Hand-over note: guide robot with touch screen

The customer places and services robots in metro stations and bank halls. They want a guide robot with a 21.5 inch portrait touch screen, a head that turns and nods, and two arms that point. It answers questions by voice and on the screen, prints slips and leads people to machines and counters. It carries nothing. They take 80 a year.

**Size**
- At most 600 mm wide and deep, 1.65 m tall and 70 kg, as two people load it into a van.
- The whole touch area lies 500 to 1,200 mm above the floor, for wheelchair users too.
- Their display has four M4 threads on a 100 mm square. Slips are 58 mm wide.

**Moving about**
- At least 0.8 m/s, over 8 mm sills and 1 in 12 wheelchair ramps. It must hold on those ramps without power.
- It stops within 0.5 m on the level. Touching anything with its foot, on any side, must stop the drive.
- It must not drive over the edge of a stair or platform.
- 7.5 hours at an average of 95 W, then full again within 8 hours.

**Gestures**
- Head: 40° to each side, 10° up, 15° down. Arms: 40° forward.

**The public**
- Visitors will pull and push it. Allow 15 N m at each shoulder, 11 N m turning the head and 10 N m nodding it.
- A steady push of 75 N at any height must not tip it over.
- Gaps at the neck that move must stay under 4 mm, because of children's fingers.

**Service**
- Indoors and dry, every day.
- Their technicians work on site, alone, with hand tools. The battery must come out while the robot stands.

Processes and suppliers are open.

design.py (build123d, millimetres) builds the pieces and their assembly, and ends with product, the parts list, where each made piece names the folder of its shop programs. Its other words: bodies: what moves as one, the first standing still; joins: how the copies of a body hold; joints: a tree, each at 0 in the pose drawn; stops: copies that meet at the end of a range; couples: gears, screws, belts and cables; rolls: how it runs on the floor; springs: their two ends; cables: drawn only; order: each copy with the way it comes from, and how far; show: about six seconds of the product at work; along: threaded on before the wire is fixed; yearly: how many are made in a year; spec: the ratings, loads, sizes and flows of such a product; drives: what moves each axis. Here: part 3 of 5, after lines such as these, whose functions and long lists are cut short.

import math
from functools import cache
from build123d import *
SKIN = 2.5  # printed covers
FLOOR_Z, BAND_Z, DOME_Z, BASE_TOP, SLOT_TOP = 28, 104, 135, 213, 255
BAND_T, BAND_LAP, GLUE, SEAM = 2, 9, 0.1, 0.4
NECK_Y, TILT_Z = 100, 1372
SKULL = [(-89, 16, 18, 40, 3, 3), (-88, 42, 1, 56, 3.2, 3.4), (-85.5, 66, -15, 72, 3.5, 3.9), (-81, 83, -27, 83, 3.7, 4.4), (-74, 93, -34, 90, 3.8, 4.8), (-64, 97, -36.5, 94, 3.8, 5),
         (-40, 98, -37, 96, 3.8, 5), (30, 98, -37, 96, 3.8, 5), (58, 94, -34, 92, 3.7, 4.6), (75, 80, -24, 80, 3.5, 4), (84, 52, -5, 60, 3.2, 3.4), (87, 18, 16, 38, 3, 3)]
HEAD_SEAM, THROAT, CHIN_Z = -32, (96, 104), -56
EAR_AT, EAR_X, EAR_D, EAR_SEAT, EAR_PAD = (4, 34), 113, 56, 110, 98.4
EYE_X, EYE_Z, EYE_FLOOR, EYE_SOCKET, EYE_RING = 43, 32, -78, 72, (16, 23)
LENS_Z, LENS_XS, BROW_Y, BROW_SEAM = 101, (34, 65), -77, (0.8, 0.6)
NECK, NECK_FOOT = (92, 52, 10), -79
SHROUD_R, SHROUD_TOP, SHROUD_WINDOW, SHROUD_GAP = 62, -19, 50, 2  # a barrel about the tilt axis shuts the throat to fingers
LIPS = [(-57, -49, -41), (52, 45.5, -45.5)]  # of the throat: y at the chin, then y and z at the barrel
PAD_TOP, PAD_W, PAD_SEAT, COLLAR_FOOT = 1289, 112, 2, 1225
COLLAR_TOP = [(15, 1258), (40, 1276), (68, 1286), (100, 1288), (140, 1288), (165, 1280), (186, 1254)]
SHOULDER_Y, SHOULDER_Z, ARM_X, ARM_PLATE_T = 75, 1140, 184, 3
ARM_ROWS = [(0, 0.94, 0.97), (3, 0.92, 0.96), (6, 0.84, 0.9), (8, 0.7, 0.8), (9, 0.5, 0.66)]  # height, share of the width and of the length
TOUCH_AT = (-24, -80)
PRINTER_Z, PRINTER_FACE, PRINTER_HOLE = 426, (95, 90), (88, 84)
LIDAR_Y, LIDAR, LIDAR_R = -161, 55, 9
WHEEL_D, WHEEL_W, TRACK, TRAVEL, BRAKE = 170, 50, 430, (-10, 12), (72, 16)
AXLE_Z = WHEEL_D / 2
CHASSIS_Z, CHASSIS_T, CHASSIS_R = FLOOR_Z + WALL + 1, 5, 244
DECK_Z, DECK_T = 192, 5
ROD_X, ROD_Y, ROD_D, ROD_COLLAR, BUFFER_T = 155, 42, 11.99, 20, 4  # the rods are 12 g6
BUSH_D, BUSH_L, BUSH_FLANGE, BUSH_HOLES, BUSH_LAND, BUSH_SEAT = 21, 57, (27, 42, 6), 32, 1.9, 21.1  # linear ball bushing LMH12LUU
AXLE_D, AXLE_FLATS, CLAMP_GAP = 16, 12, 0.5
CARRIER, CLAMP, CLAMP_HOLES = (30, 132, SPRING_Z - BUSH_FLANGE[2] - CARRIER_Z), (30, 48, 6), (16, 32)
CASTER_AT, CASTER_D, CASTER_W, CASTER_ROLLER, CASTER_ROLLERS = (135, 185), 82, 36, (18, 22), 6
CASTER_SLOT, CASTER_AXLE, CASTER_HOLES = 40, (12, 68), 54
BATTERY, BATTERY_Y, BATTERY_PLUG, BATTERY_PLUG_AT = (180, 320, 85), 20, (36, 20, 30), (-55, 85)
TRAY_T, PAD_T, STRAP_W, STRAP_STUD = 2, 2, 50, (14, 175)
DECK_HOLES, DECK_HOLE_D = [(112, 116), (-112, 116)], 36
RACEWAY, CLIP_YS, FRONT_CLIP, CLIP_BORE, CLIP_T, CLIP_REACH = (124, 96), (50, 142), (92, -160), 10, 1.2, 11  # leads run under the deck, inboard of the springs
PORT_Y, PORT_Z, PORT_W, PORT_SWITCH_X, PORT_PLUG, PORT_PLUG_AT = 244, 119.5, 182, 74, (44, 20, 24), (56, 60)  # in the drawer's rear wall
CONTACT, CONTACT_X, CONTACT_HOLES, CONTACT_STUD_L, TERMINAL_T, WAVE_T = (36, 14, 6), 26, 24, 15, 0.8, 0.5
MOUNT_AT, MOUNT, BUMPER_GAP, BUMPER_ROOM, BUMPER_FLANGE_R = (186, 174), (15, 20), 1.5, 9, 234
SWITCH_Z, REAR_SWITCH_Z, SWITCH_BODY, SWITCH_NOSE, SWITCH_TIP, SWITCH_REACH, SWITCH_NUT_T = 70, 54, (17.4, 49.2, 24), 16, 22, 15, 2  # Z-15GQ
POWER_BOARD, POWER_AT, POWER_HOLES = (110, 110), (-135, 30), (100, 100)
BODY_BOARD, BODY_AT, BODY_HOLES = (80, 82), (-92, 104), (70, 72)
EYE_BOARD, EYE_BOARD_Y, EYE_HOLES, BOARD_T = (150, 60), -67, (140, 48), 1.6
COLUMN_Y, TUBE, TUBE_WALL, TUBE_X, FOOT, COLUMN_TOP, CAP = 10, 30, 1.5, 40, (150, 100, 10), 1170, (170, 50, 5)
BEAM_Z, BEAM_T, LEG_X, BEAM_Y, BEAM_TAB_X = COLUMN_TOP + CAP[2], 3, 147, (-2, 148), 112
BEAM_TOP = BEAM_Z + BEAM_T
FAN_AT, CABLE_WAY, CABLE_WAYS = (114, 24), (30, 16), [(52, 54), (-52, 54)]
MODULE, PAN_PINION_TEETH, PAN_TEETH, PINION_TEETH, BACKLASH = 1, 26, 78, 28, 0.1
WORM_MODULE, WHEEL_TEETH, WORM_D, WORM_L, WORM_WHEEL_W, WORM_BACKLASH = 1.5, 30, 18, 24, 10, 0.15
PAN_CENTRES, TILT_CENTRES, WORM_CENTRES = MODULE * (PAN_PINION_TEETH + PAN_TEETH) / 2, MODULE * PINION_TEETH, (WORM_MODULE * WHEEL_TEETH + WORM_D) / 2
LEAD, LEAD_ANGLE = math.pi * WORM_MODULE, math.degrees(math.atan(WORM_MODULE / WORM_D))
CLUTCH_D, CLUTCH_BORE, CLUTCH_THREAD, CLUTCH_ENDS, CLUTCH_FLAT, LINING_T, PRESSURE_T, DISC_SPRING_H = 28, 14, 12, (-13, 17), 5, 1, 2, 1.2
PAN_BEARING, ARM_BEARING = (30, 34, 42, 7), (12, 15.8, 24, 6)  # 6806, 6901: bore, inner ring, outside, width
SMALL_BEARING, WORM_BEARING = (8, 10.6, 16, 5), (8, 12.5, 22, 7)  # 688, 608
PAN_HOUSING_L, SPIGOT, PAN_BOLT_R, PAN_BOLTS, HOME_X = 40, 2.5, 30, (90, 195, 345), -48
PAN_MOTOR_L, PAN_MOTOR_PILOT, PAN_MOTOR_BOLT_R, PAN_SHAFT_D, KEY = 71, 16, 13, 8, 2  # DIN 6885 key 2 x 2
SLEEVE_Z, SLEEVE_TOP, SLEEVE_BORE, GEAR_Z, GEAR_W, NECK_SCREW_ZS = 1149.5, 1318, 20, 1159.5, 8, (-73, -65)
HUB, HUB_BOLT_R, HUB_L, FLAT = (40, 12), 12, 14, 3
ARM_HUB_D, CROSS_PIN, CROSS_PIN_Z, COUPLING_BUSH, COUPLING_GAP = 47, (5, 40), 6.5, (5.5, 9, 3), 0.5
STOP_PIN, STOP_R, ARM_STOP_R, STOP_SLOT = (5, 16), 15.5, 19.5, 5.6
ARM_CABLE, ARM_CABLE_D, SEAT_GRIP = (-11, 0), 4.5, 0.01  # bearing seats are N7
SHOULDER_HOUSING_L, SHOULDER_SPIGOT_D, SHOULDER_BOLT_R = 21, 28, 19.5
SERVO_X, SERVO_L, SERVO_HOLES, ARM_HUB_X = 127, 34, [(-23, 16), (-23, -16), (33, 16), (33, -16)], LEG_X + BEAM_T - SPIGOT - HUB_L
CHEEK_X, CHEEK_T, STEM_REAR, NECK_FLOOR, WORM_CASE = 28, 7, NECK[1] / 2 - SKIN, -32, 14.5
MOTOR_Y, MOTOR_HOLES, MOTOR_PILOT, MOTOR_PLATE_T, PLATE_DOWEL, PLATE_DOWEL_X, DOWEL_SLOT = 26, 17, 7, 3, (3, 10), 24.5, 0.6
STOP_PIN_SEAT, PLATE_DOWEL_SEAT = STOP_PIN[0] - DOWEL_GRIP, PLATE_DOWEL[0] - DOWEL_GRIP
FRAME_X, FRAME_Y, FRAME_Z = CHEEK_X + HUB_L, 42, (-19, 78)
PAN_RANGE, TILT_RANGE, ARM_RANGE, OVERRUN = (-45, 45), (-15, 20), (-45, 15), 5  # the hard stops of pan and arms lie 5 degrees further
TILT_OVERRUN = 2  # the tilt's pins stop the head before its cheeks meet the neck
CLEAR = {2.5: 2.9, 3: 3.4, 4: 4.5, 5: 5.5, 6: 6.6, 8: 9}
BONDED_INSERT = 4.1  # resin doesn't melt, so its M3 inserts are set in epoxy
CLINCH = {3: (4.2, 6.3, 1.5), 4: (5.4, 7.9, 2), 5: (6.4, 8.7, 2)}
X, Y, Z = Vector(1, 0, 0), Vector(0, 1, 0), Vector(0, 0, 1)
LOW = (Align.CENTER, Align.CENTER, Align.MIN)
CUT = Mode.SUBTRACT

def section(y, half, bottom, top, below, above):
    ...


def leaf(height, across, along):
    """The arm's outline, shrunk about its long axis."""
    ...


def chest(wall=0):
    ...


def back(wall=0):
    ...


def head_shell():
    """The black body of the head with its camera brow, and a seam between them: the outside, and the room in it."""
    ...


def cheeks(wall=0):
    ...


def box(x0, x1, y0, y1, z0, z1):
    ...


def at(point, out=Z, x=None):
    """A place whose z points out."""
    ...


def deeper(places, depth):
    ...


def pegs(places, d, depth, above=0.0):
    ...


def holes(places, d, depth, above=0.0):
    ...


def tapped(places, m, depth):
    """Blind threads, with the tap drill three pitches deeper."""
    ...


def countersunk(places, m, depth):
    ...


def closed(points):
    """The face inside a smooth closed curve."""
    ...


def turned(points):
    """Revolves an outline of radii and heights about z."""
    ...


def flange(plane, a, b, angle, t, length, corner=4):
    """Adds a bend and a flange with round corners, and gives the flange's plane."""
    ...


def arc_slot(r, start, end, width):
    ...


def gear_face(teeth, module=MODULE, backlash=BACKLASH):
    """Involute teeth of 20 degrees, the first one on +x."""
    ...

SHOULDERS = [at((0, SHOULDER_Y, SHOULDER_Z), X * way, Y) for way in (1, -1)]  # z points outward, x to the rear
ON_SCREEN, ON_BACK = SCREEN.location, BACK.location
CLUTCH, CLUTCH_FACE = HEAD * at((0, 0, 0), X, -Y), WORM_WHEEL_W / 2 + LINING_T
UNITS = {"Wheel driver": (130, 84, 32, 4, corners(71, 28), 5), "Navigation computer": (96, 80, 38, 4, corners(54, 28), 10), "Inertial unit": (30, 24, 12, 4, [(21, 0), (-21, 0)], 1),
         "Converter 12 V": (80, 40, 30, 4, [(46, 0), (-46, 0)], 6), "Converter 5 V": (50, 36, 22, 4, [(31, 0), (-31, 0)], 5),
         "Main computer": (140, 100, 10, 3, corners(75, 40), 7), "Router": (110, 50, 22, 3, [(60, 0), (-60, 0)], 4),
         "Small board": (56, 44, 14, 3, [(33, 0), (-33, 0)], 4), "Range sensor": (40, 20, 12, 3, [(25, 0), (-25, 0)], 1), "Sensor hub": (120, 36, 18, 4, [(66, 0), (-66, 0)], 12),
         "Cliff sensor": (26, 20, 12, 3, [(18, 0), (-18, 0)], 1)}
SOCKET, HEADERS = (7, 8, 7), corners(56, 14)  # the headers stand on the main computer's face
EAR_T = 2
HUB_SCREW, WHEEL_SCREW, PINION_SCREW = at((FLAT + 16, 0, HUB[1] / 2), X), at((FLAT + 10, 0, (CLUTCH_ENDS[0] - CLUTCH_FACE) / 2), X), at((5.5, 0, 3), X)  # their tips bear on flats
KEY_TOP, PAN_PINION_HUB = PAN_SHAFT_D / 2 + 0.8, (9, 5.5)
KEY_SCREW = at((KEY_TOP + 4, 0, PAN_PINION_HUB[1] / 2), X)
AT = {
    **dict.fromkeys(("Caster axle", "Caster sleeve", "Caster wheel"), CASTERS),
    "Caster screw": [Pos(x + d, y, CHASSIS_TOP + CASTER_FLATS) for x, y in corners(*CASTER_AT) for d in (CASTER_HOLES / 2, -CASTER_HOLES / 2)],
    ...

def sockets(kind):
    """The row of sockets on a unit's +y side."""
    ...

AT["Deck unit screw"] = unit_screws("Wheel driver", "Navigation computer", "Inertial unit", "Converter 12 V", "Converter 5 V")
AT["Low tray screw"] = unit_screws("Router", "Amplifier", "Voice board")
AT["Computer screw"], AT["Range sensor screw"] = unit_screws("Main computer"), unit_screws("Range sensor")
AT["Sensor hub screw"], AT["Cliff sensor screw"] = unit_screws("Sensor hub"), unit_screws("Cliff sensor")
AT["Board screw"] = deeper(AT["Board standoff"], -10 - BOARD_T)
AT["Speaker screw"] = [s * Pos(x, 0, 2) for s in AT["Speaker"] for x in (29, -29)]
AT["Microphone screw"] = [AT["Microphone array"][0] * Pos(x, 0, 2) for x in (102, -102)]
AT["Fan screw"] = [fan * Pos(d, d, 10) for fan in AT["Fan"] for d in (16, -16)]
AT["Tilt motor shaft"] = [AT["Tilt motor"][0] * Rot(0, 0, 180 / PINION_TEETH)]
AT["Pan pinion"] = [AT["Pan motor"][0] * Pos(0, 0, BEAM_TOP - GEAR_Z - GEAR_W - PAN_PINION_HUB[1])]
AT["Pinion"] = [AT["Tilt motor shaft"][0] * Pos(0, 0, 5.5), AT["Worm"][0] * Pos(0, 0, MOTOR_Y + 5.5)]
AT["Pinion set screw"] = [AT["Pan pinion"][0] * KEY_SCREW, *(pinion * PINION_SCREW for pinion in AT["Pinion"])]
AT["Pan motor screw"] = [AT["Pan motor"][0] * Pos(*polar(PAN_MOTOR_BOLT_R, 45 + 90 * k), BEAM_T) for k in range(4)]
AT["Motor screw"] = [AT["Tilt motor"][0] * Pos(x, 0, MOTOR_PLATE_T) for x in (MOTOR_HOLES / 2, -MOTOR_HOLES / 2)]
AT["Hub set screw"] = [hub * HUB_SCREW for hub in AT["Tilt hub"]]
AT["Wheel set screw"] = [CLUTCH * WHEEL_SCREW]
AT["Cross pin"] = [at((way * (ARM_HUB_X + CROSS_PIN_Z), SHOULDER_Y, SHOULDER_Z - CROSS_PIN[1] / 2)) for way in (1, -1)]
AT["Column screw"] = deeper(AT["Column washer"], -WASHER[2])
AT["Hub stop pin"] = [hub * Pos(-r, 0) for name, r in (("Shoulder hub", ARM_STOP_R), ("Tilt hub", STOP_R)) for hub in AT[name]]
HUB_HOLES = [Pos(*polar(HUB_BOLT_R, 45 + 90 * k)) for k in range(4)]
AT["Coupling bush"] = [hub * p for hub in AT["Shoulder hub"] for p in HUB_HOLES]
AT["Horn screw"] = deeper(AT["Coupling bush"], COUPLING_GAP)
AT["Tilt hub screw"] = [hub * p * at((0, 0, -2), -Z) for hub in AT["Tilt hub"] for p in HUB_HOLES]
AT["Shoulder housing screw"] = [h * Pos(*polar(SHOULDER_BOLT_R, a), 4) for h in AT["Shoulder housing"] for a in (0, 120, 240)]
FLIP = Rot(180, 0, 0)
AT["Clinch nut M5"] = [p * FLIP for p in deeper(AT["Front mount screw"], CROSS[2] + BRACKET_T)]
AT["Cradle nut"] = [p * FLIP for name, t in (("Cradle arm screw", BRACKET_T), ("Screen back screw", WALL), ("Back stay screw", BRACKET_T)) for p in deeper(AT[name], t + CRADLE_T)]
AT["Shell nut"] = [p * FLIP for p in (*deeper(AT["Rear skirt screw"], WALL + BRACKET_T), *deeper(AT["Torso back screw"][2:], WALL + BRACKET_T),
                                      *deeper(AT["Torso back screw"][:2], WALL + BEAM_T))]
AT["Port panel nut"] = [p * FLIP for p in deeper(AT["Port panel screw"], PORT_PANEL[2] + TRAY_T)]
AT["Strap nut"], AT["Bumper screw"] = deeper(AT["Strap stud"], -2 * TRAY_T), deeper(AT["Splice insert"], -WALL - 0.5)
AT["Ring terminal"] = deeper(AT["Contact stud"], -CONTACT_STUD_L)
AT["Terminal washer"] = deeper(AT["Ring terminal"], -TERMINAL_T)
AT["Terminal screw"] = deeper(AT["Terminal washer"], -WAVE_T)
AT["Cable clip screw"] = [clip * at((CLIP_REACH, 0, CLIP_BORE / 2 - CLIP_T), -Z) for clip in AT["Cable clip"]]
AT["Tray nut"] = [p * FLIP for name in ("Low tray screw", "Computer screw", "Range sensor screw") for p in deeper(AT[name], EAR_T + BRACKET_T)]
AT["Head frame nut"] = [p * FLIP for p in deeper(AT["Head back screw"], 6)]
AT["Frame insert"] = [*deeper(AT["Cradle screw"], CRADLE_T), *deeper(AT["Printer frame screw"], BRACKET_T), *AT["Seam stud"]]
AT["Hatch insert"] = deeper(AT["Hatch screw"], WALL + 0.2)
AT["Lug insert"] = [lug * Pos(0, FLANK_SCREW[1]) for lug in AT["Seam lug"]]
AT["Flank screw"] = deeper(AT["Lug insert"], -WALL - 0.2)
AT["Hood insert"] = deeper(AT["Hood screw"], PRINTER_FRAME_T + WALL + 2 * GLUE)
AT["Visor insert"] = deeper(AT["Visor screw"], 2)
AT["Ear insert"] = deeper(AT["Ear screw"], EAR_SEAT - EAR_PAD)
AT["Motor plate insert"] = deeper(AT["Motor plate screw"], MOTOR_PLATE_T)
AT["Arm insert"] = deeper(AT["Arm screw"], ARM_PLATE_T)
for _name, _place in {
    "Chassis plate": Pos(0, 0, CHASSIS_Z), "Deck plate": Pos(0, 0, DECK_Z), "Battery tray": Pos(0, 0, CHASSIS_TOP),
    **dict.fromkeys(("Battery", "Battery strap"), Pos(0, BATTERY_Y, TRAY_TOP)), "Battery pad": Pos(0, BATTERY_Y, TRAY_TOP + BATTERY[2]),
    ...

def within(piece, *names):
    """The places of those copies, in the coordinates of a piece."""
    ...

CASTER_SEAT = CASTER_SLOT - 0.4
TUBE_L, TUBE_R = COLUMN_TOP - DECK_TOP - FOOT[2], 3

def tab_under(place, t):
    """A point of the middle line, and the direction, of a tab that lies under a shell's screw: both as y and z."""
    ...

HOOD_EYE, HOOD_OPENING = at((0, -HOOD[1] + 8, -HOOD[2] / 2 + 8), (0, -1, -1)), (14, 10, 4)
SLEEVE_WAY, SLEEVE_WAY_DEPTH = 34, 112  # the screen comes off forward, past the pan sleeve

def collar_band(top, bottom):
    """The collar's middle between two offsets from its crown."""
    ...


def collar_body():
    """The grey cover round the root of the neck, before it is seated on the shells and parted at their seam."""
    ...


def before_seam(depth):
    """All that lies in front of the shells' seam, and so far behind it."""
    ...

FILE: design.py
def make_collar():
    half, front, floor = PAD_W / 2 + 0.3, COLLAR_TOP[0][0] - NECK_Y, COLLAR_TOP[0][1] - PAD_TOP - PAD_SEAT
    with BuildPart() as part:
        add(collar_body() & before_seam(0))
        add(chest(-GLUE).moved(within("Collar", [ON_SCREEN])[0]), mode=CUT)
        add(box(-100, 100, -150, 0, -100, COLLAR_FOOT - PAD_TOP), mode=CUT)
        extrude(collar_band(8, -PAD_SEAT), half, both=True, mode=CUT)
        add(box(-half, half, front - 5, front, floor, floor + 8), mode=CUT)  # the pad's seat runs out through the front
        with BuildSketch(Plane.XY.offset(5)):
            with Locations((0, 7)):
                RectangleRounded(PAD_W - 20, 160, 8)
        extrude(amount=-70, mode=CUT)
    return part.part


def make_collar_back():
    with BuildPart() as part:  # its tongue closes the pad's slot
        add(collar_body())
        extrude(collar_band(1, -PAD_SEAT), PAD_W / 2, both=True)
        add([before_seam(SEAM), back(-GLUE).moved(within("Collar", [ON_BACK])[0])], mode=CUT)
        with BuildPart():
            extrude(collar_band(1, -PAD_SEAT), SLEEVE_WAY / 2 - 1, both=True)
            add(box(-20, 20, SLEEVE_WAY / 2, 55, -50, 10), mode=Mode.INTERSECT)
    return part.part


def make_collar_pad():
    with BuildPart() as part:
        extrude(collar_band(1, -PAD_SEAT), PAD_W / 2, both=True)
        add(box(-60, 60, COLLAR_TOP[0][0] - NECK_Y + 1, 80, -50, 10) & before_seam(0), mode=Mode.INTERSECT)
        with BuildSketch():
            SlotCenterPoint((0, 40), (0, 0), SLEEVE_WAY)
        extrude(amount=20, both=True, mode=CUT)
    return part.part


# ================================================================ shoulders and arms
def make_shoulder_beam():
    t, half = BEAM_T, LEG_X - BEAM_T
    point, way = tab_under(within("Shoulder beam", "Torso back screw")[0], t)
    way = way * -math.copysign(1, way.Y)
    angle = math.degrees(math.atan2(-way.Y, way.X))
    corner, setback = point - way * ((point.Y - t / 2) / way.Y), 1.5 * t * math.tan(math.radians(angle / 2))
    leg = (SHOULDER_Y - 30, SHOULDER_Y + 43)
    with BuildPart() as part:
        with BuildSketch():
            with Locations((0, BEAM_Y[0])):
                RectangleRounded(2 * half - 10, BEAM_Y[1] - BEAM_Y[0], 6, align=(Align.CENTER, Align.MIN))
            with Locations((0, leg[0])):
                Rectangle(2 * half, leg[1] - leg[0], align=(Align.CENTER, Align.MIN))
            with Locations((BEAM_TAB_X, corner.X - setback), (-BEAM_TAB_X, corner.X - setback)):
                Rectangle(26, 60, align=(Align.CENTER, Align.MAX))
            with Locations((0, NECK_Y)):
                Circle(24.05, mode=CUT)
                add(arc_slot(PAN_BOLT_R, 270 + PAN_RANGE[0] - OVERRUN, 270 + PAN_RANGE[1] + OVERRUN, STOP_SLOT), mode=CUT)
            with Locations((PAN_CENTRES, NECK_Y)):
                Circle(PAN_MOTOR_PILOT / 2 + 0.05, mode=CUT)
            with Locations(FAN_AT, (-FAN_AT[0], FAN_AT[1])):
                Circle(17, mode=CUT)
            with Locations(*CABLE_WAYS):
                SlotOverall(*CABLE_WAY, mode=CUT)
        extrude(amount=t)
        for side, shoulder in zip((1, -1), within("Shoulder beam", SHOULDERS)):
            flange(Plane.XY, *[(side * half, y) for y in leg][::side], -90, t, BEAM_Z - t - SHOULDER_Z + 26, 6)
            flange(Plane.XY, (side * BEAM_TAB_X + 13, corner.X - setback), (side * BEAM_TAB_X - 13, corner.X - setback), -angle, t, (point - corner).length - setback + 9)
            holes([shoulder * Pos(0, 0, LEG_X + t)], SHOULDER_SPIGOT_D + 0.1, t)
            ends = sorted(180 + side * a for a in (ARM_RANGE[0] - OVERRUN, ARM_RANGE[1] + OVERRUN))
            extrude(Plane(shoulder).offset(LEG_X) * arc_slot(ARM_STOP_R, *ends, STOP_SLOT), 2 * t, both=True, mode=CUT)
        for names, d in ((["Beam screw"], CLEAR[5]), (["Home switch screw", "Pan motor screw"], CLEAR[3])):
            holes(within("Shoulder beam", *names), d, t)
        holes(within("Shoulder beam", AT["Torso back screw"][:2]), CLINCH[4][0], 10)
        holes(within("Shoulder beam", "Pan housing screw", "Shoulder housing screw", "Servo standoff", "Fan screw", AT["Board standoff"][4:]), 3, 14)
    return part.part


def bores(bearing, low, high, between):
    """The inside of a housing with a bearing seat at each end, from the top down."""
    r, w = (bearing[2] - SEAT_GRIP) / 2, bearing[3]
    return [(r + 0.3, high), (r, high - 0.3), (r, high - w), (between / 2, high - w), (between / 2, low + w), (r, low + w), (r, low + 0.3), (r + 0.3, low)]


SHOULDER_HOUSING_OUT = [(SHOULDER_SPIGOT_D / 2 - 0.4, -SPIGOT), (SHOULDER_SPIGOT_D / 2, 0.4 - SPIGOT), (SHOULDER_SPIGOT_D / 2, 0), (24, 0), (24, 4), (15, 4),
                        (15, SHOULDER_HOUSING_L - 0.5), (14.5, SHOULDER_HOUSING_L)]
SHOULDER_HOUSING_IN = bores(ARM_BEARING, -SPIGOT, SHOULDER_HOUSING_L, 20)

def make_shoulder_housing():
    with BuildPart() as part:
        turned(SHOULDER_HOUSING_OUT + SHOULDER_HOUSING_IN)
        holes(within("Shoulder housing", AT["Shoulder housing screw"][:3]), CLEAR[3], 4)
    return part.part


ARM_SHOULDER_R = 7.75  # bears on the inner ring only
HUB_OUT, ARM_HUB_OUT = ([(d / 2, 0), (d / 2, HUB[1]), (r, HUB[1]), (r, HUB_L)] for d, r in ((HUB[0], 5.25), (ARM_HUB_D, ARM_SHOULDER_R)))
HUB_THREAD = 8


def hub(outline, bore, stop):
    """Its body reaches close to the stop slot, so that little of the pin stands free."""
    r = bore / 2
    with BuildPart() as part:
        turned([*outline, (r + 0.3, HUB_L), (r, HUB_L - 0.3), (r, 0.3), (r + 0.3, 0)])
        holes([Pos(-stop, 0, HUB[1])], STOP_PIN_SEAT, HUB[1])
    return part.part


def make_shoulder_hub():
    """Pinned to the arm's shaft. The heads of the horn's screws drive it through soft bushes, so the servo needn't run true with the bearings."""
    _, d, depth = COUPLING_BUSH
    with BuildPart() as part:
        add(hub(ARM_HUB_OUT, ARM_BEARING[0], ARM_STOP_R))
        holes([at((0, ARM_HUB_D / 2, CROSS_PIN_Z), Y)], CROSS_PIN[0], ARM_HUB_D)
        holes([place * FLIP for place in HUB_HOLES], d, depth)
        with Locations(deeper(HUB_HOLES, -depth)):
            Cone(d / 2, 0, 0.3 * d, align=LOW, mode=CUT)
    return part.part


def make_tilt_hub():
    with BuildPart() as part:
        add(hub(HUB_OUT, SMALL_BEARING[0], STOP_R))
        holes([HUB_SCREW], 6, 17, 2)
        tapped([place * FLIP for place in HUB_HOLES], 3, HUB_THREAD)
    return part.part


SHAFT_END, SHAFT_STEP = ARM_HUB_X + 0.5 - ARM_X, LEG_X + BEAM_T + SHOULDER_HOUSING_L - ARM_X
ARM_SHAFT_OUT = [(ARM_BEARING[0] / 2 - 0.5, SHAFT_END), (ARM_BEARING[0] / 2, SHAFT_END + 0.5), (ARM_BEARING[0] / 2, SHAFT_STEP), (ARM_SHOULDER_R, SHAFT_STEP), (ARM_SHOULDER_R, 0),
                 (19, 0), (19, ARM_PLATE_T)]
SHAFT_PIN = at((0, ARM_BEARING[0] / 2, ARM_HUB_X + CROSS_PIN_Z - ARM_X), Y)


def make_arm_shaft():
    with BuildPart() as part:
        turned([(0, SHAFT_END), *ARM_SHAFT_OUT, (0, ARM_PLATE_T)])
        holes([SHAFT_PIN], CROSS_PIN[0], ARM_BEARING[0] + 1, 1)
        countersunk(within("Arm shaft", AT["Arm screw"][:3]), 4, ARM_PLATE_T)
        holes([Pos(*ARM_CABLE, ARM_PLATE_T)], ARM_CABLE_D, ARM_PLATE_T)
    return part.part


def make_arm_light_guide():
    with BuildPart() as part:
        with BuildSketch():
            add(closed(leaf(0, 1, 1)))
            Circle(19.3, mode=CUT)
        extrude(amount=ARM_PLATE_T, dir=Z)
    return part.part


def arm(way):
    with BuildPart() as part:
        loft([closed(leaf(*row)) for row in ARM_ROWS])
        extrude(closed(leaf(0, 0.78, 0.86)), 4.5, dir=Z, mode=CUT)
        Cylinder(18.5, 5, align=LOW)
        add(box(-30, ARM_CABLE[0] + 3, -2.5, 2.5, -1, 4.5), mode=CUT)  # cable groove
        holes(within("Left arm", AT["Arm insert"][:3]), 5, 6)
        with BuildSketch():
            with Locations(TOUCH_AT):
                SlotOverall(24.4, 10.4, rotation=90)
        extrude(amount=12, mode=CUT)
        if way < 0:
            mirror(about=Plane.XY, mode=Mode.REPLACE)
    return part.part


def make_left_arm():
    return arm(1)


def make_right_arm():
    return arm(-1)


# ================================================================ neck
PAN_HOUSING_OUT = [(23.5, -SPIGOT), (24, 0.5 - SPIGOT), (24, 0), (35, 0), (35, 5), (25, 5), (25, PAN_HOUSING_L - 0.5), (24.5, PAN_HOUSING_L)]
PAN_HOUSING_IN = bores(PAN_BEARING, -SPIGOT, PAN_HOUSING_L, 38)


def make_pan_housing():
    with BuildPart() as part:
        turned(PAN_HOUSING_OUT + PAN_HOUSING_IN)
        holes(within("Pan housing", "Pan housing screw"), CLEAR[3], 5)
    return part.part


SLEEVE_L, SLEEVE_STEP = SLEEVE_TOP - SLEEVE_Z, BEAM_TOP + PAN_HOUSING_L - SLEEVE_Z
SLEEVE_OUT = [(14.3, 0), (15, 0.7), (15, SLEEVE_STEP), (17, SLEEVE_STEP), (17, SLEEVE_STEP + 6), (15, SLEEVE_STEP + 6), (15, SLEEVE_L - 0.7), (14.3, SLEEVE_L)]


def make_pan_sleeve():
    r = SLEEVE_BORE / 2
    with BuildPart() as part:
        turned([*SLEEVE_OUT, (r + 0.5, SLEEVE_L), (r, SLEEVE_L - 0.5), (r, 0.5), (r + 0.5, 0)])
        holes(within("Pan sleeve", "Pan gear screw", "Neck screw"), 4, 20)
    return part.part


GEAR_BOSS, GEAR_TOP = 14, BEAM_TOP - SPIGOT - GEAR_Z
PAN_GEAR_OUT = [(22, SLEEVE_Z - GEAR_Z), (22, 0), (PAN_TEETH / 2 + 1, 0), (PAN_TEETH / 2 + 1, GEAR_W), (34.5, GEAR_W), (34.5, GEAR_BOSS), (17, GEAR_BOSS), (17, GEAR_TOP)]
PAN_GEAR_BORE = 30.1
GEAR_SEATS, SEAT_DEPTH = {"Pan stop pin": 5.1, "Home magnet": 6.1}, 12  # each is bonded on a ledge, with a vent under it


def make_pan_gear():
    r, low = PAN_GEAR_BORE / 2, SLEEVE_Z - GEAR_Z
    with BuildPart() as part:
        extrude(gear_face(PAN_TEETH), GEAR_W)
        turned([(0, low), *PAN_GEAR_OUT[:2], (PAN_GEAR_OUT[4][0], 0), *PAN_GEAR_OUT[-3:], (0, GEAR_TOP)])
        holes([Pos(0, 0, GEAR_TOP)], 2 * r, 40)
        for name, d in GEAR_SEATS.items():
            mouth = deeper(within("Pan gear", name), -SEAT_DEPTH)
            holes(mouth, d, SEAT_DEPTH)
            holes(mouth, 3, GEAR_BOSS)
            with Locations(mouth[0] * Pos(0, 0, -SEAT_DEPTH) * FLIP):
                Cone(d / 2, 0, 0.3 * d, align=LOW, mode=CUT)
        countersunk(within("Pan gear", "Pan gear screw"), 4, 9)
    return part.part


PAN_PINION_L, KEYWAY = PAN_PINION_HUB[1] + GEAR_W, PAN_SHAFT_D / 2 + 1
PAN_PINION_OUT = [(PAN_PINION_HUB[0], 0), PAN_PINION_HUB, (PAN_PINION_TEETH / 2 + 1, PAN_PINION_HUB[1]), (PAN_PINION_TEETH / 2 + 1, PAN_PINION_L)]


def make_pan_pinion():
    with BuildPart() as part:
        extrude(Plane.XY.offset(PAN_PINION_HUB[1]) * gear_face(PAN_PINION_TEETH), GEAR_W)
        Cylinder(*PAN_PINION_HUB, align=LOW)
        holes([Pos(0, 0, PAN_PINION_L)], PAN_SHAFT_D, PAN_PINION_L)
        add(box(0, KEYWAY, -KEY / 2, KEY / 2, 0, PAN_PINION_L), mode=CUT)
        holes([KEY_SCREW], 3, 6, 1)
    return part.part


PINION_OUT = [(5.5, 0), (5.5, 6), (PINION_TEETH / 2 + 1, 6), (PINION_TEETH / 2 + 1, 12)]


def make_pinion():
    with BuildPart() as part:
        extrude(Plane.XY.offset(6) * gear_face(PINION_TEETH), 6)
        Cylinder(5.5, 6, align=LOW)
        holes([Pos(0, 0, 12)], 4, 12)
        holes([PINION_SCREW], 3, 5, 1)
    return part.part


WORM_END, WORM_STEP, WORM_TIP, WORM_NECK, JOURNAL = MOTOR_Y + 17, MOTOR_Y - WORM_BEARING[3], WORM_D / 2 + WORM_MODULE, 5.5, WORM_BEARING[0] / 2
WORM_CREST = WORM_L / 2 - (WORM_TIP - WORM_NECK)  # both ends are coned at 45 degrees, so that the thread runs out without a feather edge
WORM_OUT = [(JOURNAL - 0.3, -MOTOR_Y), (JOURNAL, 0.3 - MOTOR_Y), (JOURNAL, -WORM_STEP), (WORM_NECK, -WORM_STEP), (WORM_NECK, -WORM_L / 2), (WORM_TIP, -WORM_CREST), (WORM_TIP, WORM_CREST),
            (WORM_NECK, WORM_L / 2), (WORM_NECK, WORM_STEP), (JOURNAL, WORM_STEP), (JOURNAL, MOTOR_Y + 1), (1.985, MOTOR_Y + 3), (1.985, WORM_END - 0.3), (1.7, WORM_END)]
WORM_ROOT, WORM_START, WORM_FLAT = WORM_D / 2 - 1.25 * WORM_MODULE, -4.75 * LEAD, (MOTOR_Y + 5, MOTOR_Y + 13)
GROOVE_TIP = LEAD / 2 + WORM_BACKLASH - 2.5 * WORM_MODULE * math.tan(math.radians(20))


def make_worm():
    """One right-handed start, with a lead angle under 5 degrees: it holds the head without a brake."""
    out = WORM_TIP + 0.3
    wide = GROOVE_TIP / 2 + (out - WORM_ROOT) * math.tan(math.radians(20))
    shape = Face(Wire.make_polygon([(WORM_ROOT, 0, -GROOVE_TIP / 2), (out, 0, -wide), (out, 0, wide), (WORM_ROOT, 0, GROOVE_TIP / 2)]))
    groove = Solid.sweep(shape, Wire([Edge.make_helix(LEAD, LEAD, WORM_D / 2)]), is_frenet=True)
    with BuildPart() as part:
        turned([(0, -MOTOR_Y), *WORM_OUT, (0, WORM_END)])
        for k in range(8):
            add(groove.moved(Pos(0, 0, WORM_START + k * LEAD)), mode=CUT)
        add(box(1.5, 4, -3, 3, *WORM_FLAT), mode=CUT)
    return part.part


WHEEL_OUT, WHEEL_CHAMFER = [(WORM_MODULE * (WHEEL_TEETH / 2 + 1), z) for z in (WORM_WHEEL_W / 2, -WORM_WHEEL_W / 2)], 0.3


def make_worm_wheel():
    """Free on the clutch hub, between two friction discs."""
    twist = math.degrees(WORM_WHEEL_W * math.tan(math.radians(LEAD_ANGLE)) / (WORM_MODULE * WHEEL_TEETH / 2))
    teeth = gear_face(WHEEL_TEETH, WORM_MODULE, WORM_BACKLASH).moved(Pos(0, 0, -WORM_WHEEL_W / 2) * Rot(0, 0, -twist / 2))
    with BuildPart() as part:
        add(Solid.extrude_linear_with_rotation(teeth, (0, 0, 0), Z * WORM_WHEEL_W, twist))
        holes([Pos(0, 0, WORM_WHEEL_W)], CLUTCH_BORE, 2 * WORM_WHEEL_W)
        chamfer([e for e in part.edges().filter_by(GeomType.CIRCLE) if e.radius < CLUTCH_BORE and e.is_closed], WHEEL_CHAMFER)
    return part.part


SHANK_R, WHEEL_SEAT_R, CLUTCH_FLAT_Z = CLUTCH_THREAD / 2, CLUTCH_BORE / 2 - 0.02, CLUTCH_FACE - 0.4
CLUTCH_OUT = [(SHANK_R - 0.6, CLUTCH_ENDS[1]), (SHANK_R, CLUTCH_ENDS[1] - 0.6), (SHANK_R, CLUTCH_FLAT_Z), (WHEEL_SEAT_R, CLUTCH_FLAT_Z), (WHEEL_SEAT_R, -CLUTCH_FACE),
              (CLUTCH_D / 2, -CLUTCH_FACE), (CLUTCH_D / 2, CLUTCH_ENDS[0])]


def make_clutch_hub():
    """Its shank ends in an M12 x 1 thread, with a flat for the pressure plate."""
    with BuildPart() as part:
        turned([(SMALL_BEARING[0] / 2, CLUTCH_ENDS[1]), *CLUTCH_OUT, (SMALL_BEARING[0] / 2, CLUTCH_ENDS[0])])
        add(box(CLUTCH_FLAT, 8, -6, 6, CLUTCH_FLAT_Z, CLUTCH_ENDS[1]), mode=CUT)
        holes([WHEEL_SCREW], 5, 11, 2)
    return part.part


def make_pressure_plate():
    """Turns with the hub, so that slipping can't undo the nut."""
    with BuildPart() as part:
        with BuildSketch():
            Circle(CLUTCH_D / 2)
            with BuildSketch(mode=CUT):
                Circle(SHANK_R + 0.1)
                with Locations((CLUTCH_FLAT + 0.15, 0)):
                    Rectangle(4, CLUTCH_THREAD, align=(Align.MIN, Align.CENTER), mode=CUT)
        extrude(amount=PRESSURE_T)
    return part.part


PIN_HALF = FRAME_X + 2
PIN_OUT = [(3.5, -PIN_HALF), (4, 0.5 - PIN_HALF), (4, PIN_HALF - 0.5), (3.5, PIN_HALF)]
PIN_FLATS = [(z - 4, z + 4) for z in (HUB[1] / 2 - FRAME_X, WHEEL_SCREW.position.Z, FRAME_X - HUB[1] / 2)]


def make_tilt_pin():
    with BuildPart() as part:
        turned([(0, -PIN_HALF), *PIN_OUT, (0, PIN_HALF)])
        add([box(FLAT, 6, -5, 5, *flat) for flat in PIN_FLATS], mode=CUT)
    return part.part


def make_neck_bracket():
    """Stem, cheeks and worm case in one, so that both pairs of bearing seats are bored in one piece."""
    floor, top, inner, pocket = NECK_FLOOR, WORM_CENTRES + WORM_CASE, CHEEK_X - CHEEK_T, WORM_BEARING[2] / 2 + 2
    with BuildPart() as part:
        add(box(-CHEEK_X, CHEEK_X, -21, STEM_REAR, NECK_FOOT, floor))
        fillet(part.edges().filter_by(Axis.Z), 6)
        add(box(-CHEEK_X, CHEEK_X, -MOTOR_Y - 3, MOTOR_Y, floor - 4, top))
        add([box(-pocket, pocket, -WORM_STEP, WORM_STEP - 1, floor, top), box(-inner, inner, -40, 40, floor, WORM_CENTRES - WORM_CASE), box(-9, 9, -40, 0, floor - 9, floor)], mode=CUT)
        socket = [at((0, 0, NECK_FOOT), -Z)]
        holes(socket, PAN_BEARING[0] + 0.3, SLEEVE_TOP - TILT_Z - NECK_FOOT)
        holes(socket, SLEEVE_BORE, floor - NECK_FOOT)
        with Locations((0, 0, NECK_FOOT)):
            Cone(16.2, 15.15, 1, align=LOW, mode=CUT)
        for way in (1, -1):
            seat = [at(X * way * CHEEK_X, X * way)]
            holes(seat, SMALL_BEARING[2] - 5 * SEAT_GRIP, SMALL_BEARING[3])
            holes(seat, 13, CHEEK_T + 1)
            extrude(Plane.YZ.offset(way * CHEEK_X) * arc_slot(STOP_R, TILT_RANGE[0] - TILT_OVERRUN, TILT_RANGE[1] + TILT_OVERRUN, STOP_SLOT), 2.6, both=True, mode=CUT)
        worm = [at((0, MOTOR_Y, WORM_CENTRES), Y)]
        holes(worm, WORM_BEARING[2] - 5 * SEAT_GRIP, 2 * MOTOR_Y)
        holes(worm, 16, 60)
        holes(within("Neck bracket", "Motor plate insert"), 4, 7)
        pilot, clocking = within("Neck bracket", "Motor plate dowel")
        holes([pilot], PLATE_DOWEL[0], 0, PLATE_DOWEL[1] + 2)
        with BuildSketch(Plane(clocking)):
            SlotCenterToCenter(DOWEL_SLOT, PLATE_DOWEL[0])
        extrude(amount=PLATE_DOWEL[1] + 1, mode=CUT)
        holes(within("Neck bracket", "Neck screw"), CLEAR[4], 20)
        countersunk(within("Neck bracket", "Encoder screw"), 3, CHEEK_T + 1)
    return part.part


def make_motor_plate():
    """Two dowels and the motor's pilot, all in reamed holes, hold the centre distance of the pinions."""
    with BuildPart() as part:
        with BuildSketch():
            RectangleRounded(2 * CHEEK_X + 2, 2 * WORM_CASE, 3)
            with Locations((0, TILT_CENTRES / 2 + 3)):
                RectangleRounded(28, TILT_CENTRES + 18, 8)
            Circle(8, mode=CUT)
            with Locations((0, TILT_CENTRES)):
                Circle(MOTOR_PILOT / 2, mode=CUT)
            with Locations((PLATE_DOWEL_X, 0), (-PLATE_DOWEL_X, 0)):
                Circle(PLATE_DOWEL_SEAT / 2, mode=CUT)
        extrude(amount=MOTOR_PLATE_T)
        holes(within("Motor plate", "Motor plate screw", "Motor screw"), CLEAR[3], MOTOR_PLATE_T)
    return part.part


def make_neck_cover():
    """The white neck, and inside the head the barrel on which the lips of the throat ride."""
    half, (width, depth, corner) = NECK[0] / 2, NECK
    rise = -NECK_FOOT - SHROUD_WINDOW
    with BuildPart() as part:
        with BuildSketch(Plane.XY.offset(NECK_FOOT)):
            RectangleRounded(*NECK)
        extrude(amount=rise)
        add(pegs([at(X * half, X)], 2 * SHROUD_R, width)[0] & box(-half, half, -SHROUD_R, SHROUD_R, NECK_FOOT, SHROUD_TOP))
        holes([at(X * (half - SKIN), X)], 2 * (SHROUD_R - SKIN), width - 2 * SKIN)
        with BuildSketch(Plane.XY.offset(NECK_FOOT)):
            RectangleRounded(width - 2 * SKIN, depth - 2 * SKIN, corner - SKIN)
        extrude(amount=rise, mode=CUT)
        holes([at(X * half, X)], 2 * SHROUD_WINDOW, width)
        with BuildSketch(Plane.XY.offset(NECK_FOOT)):
            with Locations((CHEEK_X + 0.3 + SKIN / 2, 0), (-CHEEK_X - 0.3 - SKIN / 2, 0)):
                Rectangle(SKIN, depth - SKIN)  # ribs that hug the stem
        extrude(amount=rise - 7)
        holes(within("Neck cover", "Neck screw"), CLEAR[4], 4)
    return part.part


# ================================================================ head
def head_frame(way):
    """A channel on the tilt hub: the visor is screwed to its front flange, the head's back to its rear one."""
    t, piece, (low, high) = 2, "Left head frame", FRAME_Z
    half, web = FRAME_Y - t, Plane.YZ.offset(FRAME_X)
    with BuildPart() as part:
        add(box(FRAME_X, FRAME_X + t, -half, half, low, high))
        flange(web, (half, low), (half, high), 90, t, 21)
        flange(web, (-half, high), (-half, low), 90, t, 21)
        holes(within(piece, "Tilt hub screw", "Visor screw"), CLEAR[3], t)
        holes([p * FLIP for p in within(piece, "Tilt hub")], SMALL_BEARING[0] + 0.2, 0, t)
        holes([web.location * Pos(0, high - 26, t)], 30, t)
        holes(within(piece, "Head frame nut"), CLINCH[3][0], t)
        holes(deeper(within(piece, "Visor screw"), -2 * FRAME_Y - t), 7, 2 * t)  # for the driver
        if way < 0:
            mirror(about=Plane.YZ, mode=Mode.REPLACE)
    return part.part


def make_left_head_frame():
    return head_frame(1)


def make_right_head_frame():
    return head_frame(-1)


def throat():
    """The way for the neck's barrel through the underside of the black halves."""
    with BuildSketch(Plane.XY.offset(CHIN_Z - 5)) as opening:
        RectangleRounded(THROAT[0] + 2, 2 * (SHROUD_R + SHROUD_GAP), 3)
    extrude(opening.sketch, SHROUD_TOP - CHIN_Z + 5, mode=CUT)


def smile(gap=0.0):
    """The lit lower half of an eye."""
    return arc_slot(sum(EYE_RING) / 2, 172, 368, EYE_RING[1] - EYE_RING[0] + 2 * gap)


def make_visor():
    outer, inner = head_shell()
    eyes = [at((x, EYE_FLOOR, EYE_Z), -Y) for x in (EYE_X, -EYE_X)]
    front = box(-150, 150, -150, HEAD_SEAM, -100, 200)
    with BuildPart() as part:
        add(outer & front)
        room = inner.cut(*pegs(eyes, EYE_SOCKET + 6, SKIN, 20))
        room = room.cut(*pegs(within("Visor", "Visor insert"), 9, 60), *pegs(deeper(within("Visor", "Eye board screw"), BOARD_T), 6, 12))
        add(room.cut(*pegs(deeper(within("Visor", "Camera screw"), BOARD_T), 5.5, 14)), mode=CUT)
        for eye in eyes:
            add(Solid.make_cone(EYE_RING[1] + 3, EYE_SOCKET / 2 + 2, 12, Plane(eye)), mode=CUT)
            add(Solid.make_sphere(30, Plane(eye * Pos(0, 0, -26)), angle1=58))
            extrude(Plane(eye) * smile(0.15), 6, both=True, mode=CUT)
        holes(within("Visor", "Lens ring"), 15.2, 6, 1)
        holes([at((0, BROW_Y, LENS_Z), -Y)], 12.3, 6, 1)
        holes(within("Visor", "Visor insert"), BONDED_INSERT, 8)
        holes(within("Visor", "Eye board screw", "Camera screw"), 1.7, 8)
        throat()
    return part.part


def make_head_back():
    outer, inner = head_shell()
    ears = [at((way * EAR_PAD, *EAR_AT), X * way) for way in (1, -1)]
    with BuildPart() as part:
        with Locations((0, 77, -29)):
            Box(128, 20, 32)  # the nape
        fillet(part.edges(), 7)
        add(outer & box(-150, 150, HEAD_SEAM, 150, -100, 200))
        add(inner.cut(*pegs(within("Head back", "Head back screw"), 10, 4, 60)), mode=CUT)
        add(pegs(ears, 32, 7))
        holes(within("Head back", "Ear insert"), BONDED_INSERT, 8)
        holes(within("Head back", "Head back screw"), CLEAR[3], 5)
        holes(within("Head back", "Head back screw"), 6.5, 0, 60)
        throat()
    return part.part


def make_head_cheeks():
    """The white yoke of chin, cheeks and ears, through which the black halves slide together."""
    _, half, bottom, top, below, above = SKULL[6]
    ears = [at((way * EAR_X, *EAR_AT), X * way) for way in (1, -1)]
    with BuildPart() as part:
        for rise, spread in ((0, 0), (14, 12)):
            with BuildSketch(Plane.XY.offset(CHIN_Z + rise)):
                RectangleRounded(THROAT[0] + 32 + spread, THROAT[1] + 16 + spread, 26 + spread / 2)
        loft()
        add(cheeks())
        add(cheeks(SKIN), mode=CUT)
        extrude(closed(section(-120, half + 0.5, bottom - 0.5, top + 0.5, below, above)), 240, dir=Y, mode=CUT)
        add(box(-89.5, 89.5, -120, 120, 50, 150), mode=CUT)
        add(pegs(deeper(ears, 1), 46, EAR_X - 1 - EAR_PAD))
        holes(ears, 40.3, EAR_X - EAR_SEAT, 1)
        holes(within("Head cheeks", "Ear screw"), CLEAR[3], 15)
        for chin, y, z in LIPS:
            thick = math.copysign(4, y)
            extrude(Plane.YZ * Face(Wire.make_polygon([(chin, CHIN_Z), (y, z), (y + thick, z + 2), (chin + thick, CHIN_Z + 5), (chin + thick, CHIN_Z)])), THROAT[0] / 2 + SKIN, both=True)
        with BuildSketch(Plane.YZ):
            Polygon(*((chin, CHIN_Z) for chin, _, _ in LIPS), *((y, z) for _, y, z in LIPS[::-1]), align=None)
            Circle(SHROUD_R + SHROUD_GAP)
        extrude(amount=THROAT[0] / 2, both=True, mode=CUT)
    return part.part


def make_ear_cap():
    r = EAR_D / 2
    with BuildPart() as part:
        turned([(0, 0), (17.5, 0), (17.5, -2.5), (20, -2.5), (20, 0), (r, 0), (r, 1.5), (r - 4, 6), (r - 7, 6), (r - 10, 3), (r - 14, 3), (r - 16, 5), (0, 5.5)])
    return part.part


def make_eye_light():
    with BuildPart() as part:
        extrude(smile(), 5)
    return part.part


LENS_RING_OUT = [(7.5, -SKIN), (7.5, 0), (9.5, 0), (9.5, 0.7), (8.7, 1.5)]
LENS_RING_BORE = 10.5


def make_lens_ring():
    with BuildPart() as part:
        turned([*LENS_RING_OUT, (LENS_RING_BORE / 2, 1.5), (LENS_RING_BORE / 2, -SKIN)])
    return part.part


def board(size, pattern, hole):
    with BuildPart() as part:
        with BuildSketch():
            RectangleRounded(*size, 3)
            with GridLocations(*pattern, 2, 2):
                Circle(hole / 2, mode=CUT)
        extrude(amount=BOARD_T)
    return part.part


def make_eye_board():
    return board(EYE_BOARD, EYE_HOLES, 2.7)


def make_power_board():
    return board(POWER_BOARD, POWER_HOLES, 3.2)


def make_body_board():
    return board(BODY_BOARD, BODY_HOLES, 3.2)


# ================================================================ standard parts
def hex_socket(key, top, depth):
    with BuildSketch(Plane.XY.offset(top)) as socket:
        RegularPolygon(key / 2, 6, major_radius=False)
    extrude(socket.sketch, -depth, mode=CUT)


def shank(d, length):
    return [(0, -length), (0.38 * d, -length), (d / 2, 0.12 * d - length)]


@cache
def cap_screw(d, length):
    head, key = {3: (5.5, 2.5), 4: (7, 3), 5: (8.5, 4), 6: (10, 5), 8: (13, 6)}[d]
    with BuildPart() as part:
        turned([*shank(d, length), (d / 2, 0), (head / 2, 0), (head / 2, 0.9 * d), (0.45 * head, d), (0, d)])
        hex_socket(key, d, 0.55 * d)
    return part.part


@cache
def button_screw(d, length):
    head, key = {3: (5.7, 2), 4: (7.6, 2.5), 5: (9.5, 3), 6: (10.5, 4)}[d]
    with BuildPart() as part:
        turned([*shank(d, length), (d / 2, 0), (head / 2, 0), (head / 2, 0.08 * d), (0.45 * head, 0.22 * d), (0.62 * key, 0.55 * d), (0, 0.55 * d)])
        hex_socket(key, 0.55 * d, 0.35 * d)
    return part.part


@cache
def flat_screw(d, length):
    with BuildPart() as part:
        turned([*shank(d, length), (d / 2, -0.62 * d), (1.12 * d, 0), (0, 0)])
        hex_socket({3: 2, 4: 2.5}[d], 0, 0.4 * d)
    return part.part


@cache
def set_screw(d, length):
    with BuildPart() as part:
        turned([*shank(d, length), (d / 2, 0), (0, 0)])
        hex_socket(d / 2, 0, 0.4 * length)
    return part.part


@cache
def tapping_screw(d, length):
    with BuildPart() as part:
        turned([(0, -length), (0.1 * d, -length), (d / 2, 0.8 * d - length), (d / 2, 0), (0.95 * d, 0), (0.95 * d, 0.48 * d), (0.62 * d, 0.83 * d), (0, 0.83 * d)])
        with Locations((0, 0, 0.83 * d)), PolarLocations(0, 2, 0, 180):
            Box(d, 0.2 * d, 0.8 * d, mode=CUT)
    return part.part


@cache
def ring(bore, outside, height, z=0.0):
    with BuildPart() as part:
        turned([(bore / 2, z), (outside / 2, z), (outside / 2, z + height), (bore / 2, z + height)])
    return part.part


def insert(d, length):
    return ring(d, d + 1, length, -length)


def race(seat, land, width):
    """A bearing's ring between two diameters, chamfered at its seat."""
    edge = seat / 2 + math.copysign(0.3, land - seat)
    with BuildPart() as part:
        turned([(land / 2, 0), (edge, 0), (seat / 2, 0.3), (seat / 2, width - 0.3), (edge, width), (land / 2, width)])
    return part.part


def outer_ring(bearing):
    return race(bearing[2], bearing[1] + 0.4, bearing[3])


def inner_ring(bearing):
    return race(*bearing[:2], bearing[3])


@cache
def clinch_nut(d):
    neck, body, height = CLINCH[d]
    with BuildPart() as part:
        turned([(d / 2, -0.9), (neck / 2, -0.9), (neck / 2, 0), (body / 2, 0), (body / 2, height), (d / 2, height)])
    return part.part


def dowel(d, length, end=0.5):
    with BuildPart() as part:
        turned([(0, 0), (d / 2 - end, 0), (d / 2, end), (d / 2, length - end), (d / 2 - end, length), (0, length)])
    return part.part


def press_stud(d, length):
    with BuildPart() as part:
        turned([(0, 0), (d / 2, 0), (d / 2, length - 0.12 * d), (0.38 * d, length), (0, length)])
    return part.part


def rubber_foot(d, height):
    with BuildPart() as part:
        turned([(0, 0), (d / 2, 0), (0.42 * d, -height), (0, -height)])
    return part.part


def hex_standoff(d, length):
    with BuildPart() as part:
        with BuildSketch():
            RegularPolygon({3: 5.5, 4: 7}[d] / 2, 6, major_radius=False)
        extrude(amount=length)
        add(pegs([Pos(0, 0, 0)], d, d + 2))
        holes([Pos(0, 0, length)], d, 2.5 * d)
    return part.part


def panel_nut(d, across, height):
    with BuildPart() as part:
        with BuildSketch():
            RegularPolygon(across / 2, 6, major_radius=False)
            Circle(d / 2, mode=CUT)
        extrude(amount=height)
    return part.part


def thin_nut(d, across, height):
    with BuildPart() as part:
        turned([(0, 0), (0.475 * across, 0), (0.6 * across, 0.07 * across), (0.6 * across, height - 0.07 * across), (0.475 * across, height), (0, height)])
        add(panel_nut(d, across, height), mode=Mode.INTERSECT)
    return part.part


def spring_pin(d, length):
    with BuildPart() as part:
        add(dowel(d, length))
        holes([Pos(0, 0, length)], d - 2, length)
        add(box(0, d, -0.3, 0.3, 0, length), mode=CUT)
    return part.part


def shoulder_screw(d, length, thread=8):
    with BuildPart() as part:
        turned([*shank(d - 1, thread), ((d - 1) / 2, 0), (d / 2, 0), (d / 2, length), (4.5, length), (4.5, length + 4), (0, length + 4)])
        hex_socket(3, length + 4, 2.5)
    return part.part


def disc_spring():
    with BuildPart() as part:  # 1.6 high when free
        turned([(6.1, DISC_SPRING_H - 0.9), (12, 0), (12.5, 0), (12.5, 0.9), (6.8, DISC_SPRING_H), (6.1, DISC_SPRING_H)])
    return part.part


# ================================================================ bought units
def hub_motor_stator():
    end = ROD_X - CARRIER[0] / 2 - 2 - TRACK / 2
    with BuildPart() as part:
        turned([(4, end), (AXLE_D / 2, end), (AXLE_D / 2, -14), (62, -14), (62, 14), (AXLE_D / 2, 14), (AXLE_D / 2, 22), (0, 22), (0, end + 12), (4, end + 12)])
        add(pegs([Pos(0, 0, -28)], *BRAKE))  # springs apply it, and current lets it go
        add([box(-10, 10, y, y + 5, end, end + CARRIER[0] + 2) for y in (AXLE_FLATS / 2, -AXLE_FLATS / 2 - 5)], mode=CUT)
    return part.part


def hub_motor_rotor():
    r = AXLE_D / 2 + 0.05
    with BuildPart() as part:
        turned([(r, -27), (20, -27), (24, -22), (70, -22), (70, 22), (24, 22), (20, 25), (0, 25), (0, 22.2), (r, 22.2), (r, 15), (62.5, 15), (62.5, -15), (r, -15)])
    return part.part


def tyre():
    with BuildPart() as part:
        turned([(70, -WHEEL_W / 2), (AXLE_Z, -WHEEL_W / 2), (AXLE_Z, WHEEL_W / 2), (70, WHEEL_W / 2)])
        fillet([e for e in part.edges().filter_by(GeomType.CIRCLE) if e.radius > 80], 8)
    return part.part


def guide_bush():
    width, length, t = BUSH_FLANGE
    screws = deeper(within("Guide bush", AT["Guide bush screw"][:2]), BUSH_LAND - t)
    with BuildPart() as part:
        with BuildSketch(Plane.XY.offset(BUSH_L - t)):
            Circle(length / 2)
            Rectangle(width, length, mode=Mode.INTERSECT)
        extrude(amount=t)
        turned([(0, 0), (BUSH_D / 2 - 0.5, 0), (BUSH_D / 2, 0.5), (BUSH_D / 2, BUSH_L - t), (0, BUSH_L - t)])
        holes([Pos(0, 0, BUSH_L)], ROD_D + 0.05, BUSH_L)
        holes(screws, CLEAR[4], t)
        holes(screws, 7.5, t - BUSH_LAND)
    return part.part


def caster_sleeve():
    bore, end, collar = CASTER_AXLE[0] / 2 + 0.05, CASTER_SEAT / 2, CASTER_W / 2 + 0.1
    with BuildPart() as part:
        turned([(bore, -end), (11, -end), (11, -collar), (9, -collar), (9, collar), (11, collar), (11, end), (bore, end)])
    return part.part

def caster_wheel():
    """Two rows of barrel rollers, half a pitch apart, whose outsides lie on the wheel's circle."""
    r, (d, length) = CASTER_D / 2, CASTER_ROLLER
    pitch_r = r - d / 2
    end = math.sqrt(r ** 2 - length ** 2 / 4) - pitch_r
    with BuildPart() as roller:
        with BuildSketch():
            with BuildLine():
                ThreePointArc((end, -length / 2), (d / 2, 0), (end, length / 2))
                Polyline((end, length / 2), (0, length / 2), (0, -length / 2), (end, -length / 2))
            make_face()
        revolve(axis=Axis.Y)
    with BuildPart() as part:
        Cylinder(14, CASTER_W)
        for way in (1, -1):
            with Locations((0, 0, way * (CASTER_W - d - 0.4) / 2 + way * 0.1)):
                Cylinder(pitch_r + 2, 8)
                with PolarLocations(pitch_r, CASTER_ROLLERS, 180 / CASTER_ROLLERS * (way < 0)):
                    add(roller.part)
        Cylinder(9.05, CASTER_W, mode=CUT)
    return part.part


def battery():
    with BuildPart() as part:
        Box(*BATTERY, align=LOW)
        fillet(part.edges(), 4)
        with Locations(within("Battery", "Battery plug")):
            Box(BATTERY_PLUG[0] - 8, 20, BATTERY_PLUG[2] - 12, mode=CUT)  # its socket
            with Locations((0, -6)):
                Box(BATTERY_PLUG[0] - 6.8, 4.2, 8.4, mode=CUT)
    return part.part


def battery_plug():
    with BuildPart() as part:
        Box(*BATTERY_PLUG, align=(Align.CENTER, Align.MIN, Align.CENTER))
        fillet(part.edges().filter_by(Axis.Y), 3)
        Box(BATTERY_PLUG[0] - 8, 19, BATTERY_PLUG[2] - 12)
        for way in (1, -1):  # latches
            x = way * (BATTERY_PLUG[0] / 2 - 4)
            extrude(Face(Wire.make_polygon([(x, -8, -4), (x + way * 0.5, -4, -4), (x, -4, -4)])), 8, dir=Z)
            add(box(x - way * 1.8 - 0.5, x - way * 1.8 + 0.5, -10, 0, -10, 10), mode=CUT)
    return part.part


def port_plug():
    """The header is screwed to the drawer; its plug pulls off toward the front."""
    with BuildPart() as part:
        Box(*PORT_PLUG, align=(Align.CENTER, Align.MAX, Align.CENTER))
        with Locations((0, -PORT_PLUG[1] * 0.6, PORT_PLUG[2] / 2), (0, -PORT_PLUG[1] * 0.6, -PORT_PLUG[2] / 2)):
            Box(PORT_PLUG[0], 0.6, 2, mode=CUT)
        holes(within("Port plug", "Port plug screw"), 3, TRAY_T + 8)
    return part.part


def ring_terminal():
    with BuildPart() as part:
        with BuildSketch():
            Circle(4)
            Rectangle(4, 9, align=(Align.CENTER, Align.MIN))
            Circle(2.15, mode=CUT)
        extrude(amount=TERMINAL_T)
        add(pegs([at((0, 15, 2.2), Y)], 4.6, 7))
    return part.part


def bumper_mount():
    d, height = MOUNT
    with BuildPart() as part:
        turned([*shank(4, CHASSIS_T), (2, 0), (d / 2, 0), (d / 2, height), (2, height), (2, height - 6), (0, height - 6)])
    return part.part


def cable_clip():
    r = CLIP_BORE / 2
    with BuildPart() as part:
        with BuildSketch(Plane.XZ):
            Circle(r + CLIP_T)
            with Locations((0, r + CLIP_T)):
                Rectangle(CLIP_REACH + 5, 2 * CLIP_T, align=(Align.MIN, Align.MAX))
            Circle(r, mode=CUT)
        extrude(amount=5, both=True)
        holes(within("Cable clip", AT["Cable clip screw"][:1]), CLEAR[4], 2 * CLIP_T)
    return part.part


def unit(kind, fins=0, lift=0):
    """A boxed unit with mounting ears and a row of sockets on its +y side."""
    length, width, height, m, screws, _ = UNITS[kind]
    with BuildPart() as part:
        with BuildSketch():
            RectangleRounded(length + 4 * m + 8, width, 3)
            with Locations(*screws):
                Circle(CLEAR[m] / 2, mode=CUT)
        extrude(amount=EAR_T)
        Box(length, width, height, align=LOW)
        if lift:
            Box(length - 8, width + 2, lift, align=LOW, mode=CUT)
        if fins:
            with Locations((0, 0, height)), GridLocations(length / (fins + 1), 0, fins, 1):
                Box(0.55 * length / (fins + 1), width, 12, mode=CUT)
        with Locations(sockets(kind)):
            Box(*SOCKET, mode=CUT)
    return part.part


def main_computer():
    with BuildPart() as part:
        add(unit("Main computer"))
        with Locations((0, 6, 10)):
            Box(84, 66, 18, align=LOW)  # heat sink and blower
        holes([Pos(-14, 6, 28)], 44, 4)
        with Locations((28, 6, 28)), GridLocations(0, 8, 1, 7):
            Box(28, 4, 20, mode=CUT)
        with Locations(*((x, y, 10) for x, y in HEADERS)):
            Box(12, 6, 8, mode=CUT)
    return part.part


def lidar():
    with BuildPart() as part:
        with BuildSketch():
            RectangleRounded(LIDAR, LIDAR, LIDAR_R)
        extrude(amount=BASE_TOP + 3 - DECK_Z)
        turned([(0, 20), (25, 20), (25, 28), (22, 30), (19.5, 50), (20.5, 50), (20.5, 56), (18.5, 58), (0, 58)])
        holes(within("Lidar", "Lidar screw"), 3, 12)
    return part.part


def flanged_sensor(d, wall):
    """It is bonded into a wall from behind, with its face flush."""
    r = d / 2 - 0.05
    with BuildPart() as part:
        turned([(0, -14), (r, -14), (r, -wall - 2), (r + 2, -wall - 2), (r + 2, -wall), (r, -wall), (r, 0), (0, 0)])
    return part.part


def cliff_sensor():
    _, width, height, *_ = UNITS["Cliff sensor"]
    with BuildPart() as part:
        add(unit("Cliff sensor"))
        holes([at((x, -width / 2, height / 2), -Y) for x in (6, -6)], 9, 0.6)
    return part.part


def bumper_switch():
    with BuildPart() as part:
        Box(*SWITCH_BODY, align=(Align.CENTER, Align.CENTER, Align.MAX))
        turned([(0, 0), (6, 0), (6, SWITCH_NOSE), (4.2, SWITCH_NOSE), (4.2, SWITCH_TIP - 0.8), (1.5, SWITCH_TIP), (0, SWITCH_TIP)])
        add(pegs([Pos(0, y, -SWITCH_BODY[2]) for y in (20, 0, -20)], 7, 3))  # terminals
    return part.part


def power_switch():
    with BuildPart() as part:
        add([box(-3.9, 3.9, -2.4, 2.4, -17, -11), box(-9.5, 9.5, -6.35, 6.35, -11, 0), box(-10.5, 10.5, -7.5, 7.5, 0, 2)])
        extrude(Face(Wire.make_polygon([(-8.3, -5, 2), (8.3, -5, 2), (8.3, -5, 5), (-8.3, -5, 3)])), 10, dir=Y)
    return part.part


def charging_socket():
    with BuildPart() as part:
        turned([(0, -18), (4, -18), (4, -12), (6, -12), (6, 0), (7.5, 0), (7.5, 2), (6, 2), (6, 6), (4.5, 6), (4.5, -2), (0, -2)])
    return part.part


def grommet():
    r = DECK_HOLE_D / 2
    with BuildPart() as part:
        turned([(r - 2, -1.5), (r + 1, -1.5), (r + 1, 0), (r, 0), (r, DECK_T), (r + 3, DECK_T), (r + 3, DECK_T + 1.5), (r - 2, DECK_T + 1.5)])
    return part.part


def beam_grommet():
    with BuildPart() as part:
        for lip, low, height in ((1, -1.5, 1.5), (0, 0, BEAM_T), (2, BEAM_T, 1.5)):
            with BuildSketch(Plane.XY.offset(low)):
                SlotOverall(*(size + 2 * lip for size in CABLE_WAY))
                SlotOverall(*(size - 3 for size in CABLE_WAY), mode=CUT)
            extrude(amount=height)
    return part.part


def cable_tie(way, *leads):
    """Round a column tube and the leads on one side of it."""
    reach = TUBE / 2 - TUBE_R
    core = Face(Wire.make_polygon([(-way * reach, -reach), (-way * reach, reach), (way * reach, reach), *leads, (way * reach, -reach)]))
    with BuildPart() as part:
        with BuildSketch() as loop:
            offset(core, TUBE_R + 1)
            add(Face(core.outer_wire().offset_2d(TUBE_R)), mode=CUT)
        extrude(loop.sketch, 2.4, both=True)
    return part.part


def printer():
    with BuildPart() as part:
        with BuildSketch():
            RectangleRounded(*PRINTER_FACE, 2)
        extrude(amount=3)
        with BuildSketch():
            RectangleRounded(PRINTER_HOLE[0] - 1, PRINTER_HOLE[1] - 1, 3)
        extrude(amount=-55)
        add([box(-42, 42, -29, -25.5, -6, 4), box(-43, 43, 33, 34, 2, 4), box(-43, -42, -38, 33, 2, 4), box(42, 43, -38, 33, 2, 4), box(-43, 43, -39, -38, 2, 4)], mode=CUT)  # paper slot, door
        holes([Pos(x, -21, 3) for x in (-38, -33)], 3, 1)
        holes(within("Printer", "Printer clamp screw"), 3, 12)
    return part.part


def obstacle_camera():
    """It looks down at the floor ahead; lens and emitter share the hood's opening."""
    with BuildPart() as part:
        add(box(-18, 18, -6, 6, -10, -2).moved(HOOD_EYE))
        with BuildSketch(Plane(HOOD_EYE).offset(-2)):
            RectangleRounded(*(size - 2 * GLUE for size in HOOD_OPENING))
        extrude(amount=8)
        for x, d in ((-2.2, 6.5), (4, 3)):
            holes([HOOD_EYE * Pos(x, 0, 6)], d, 0.6)
    return part.part
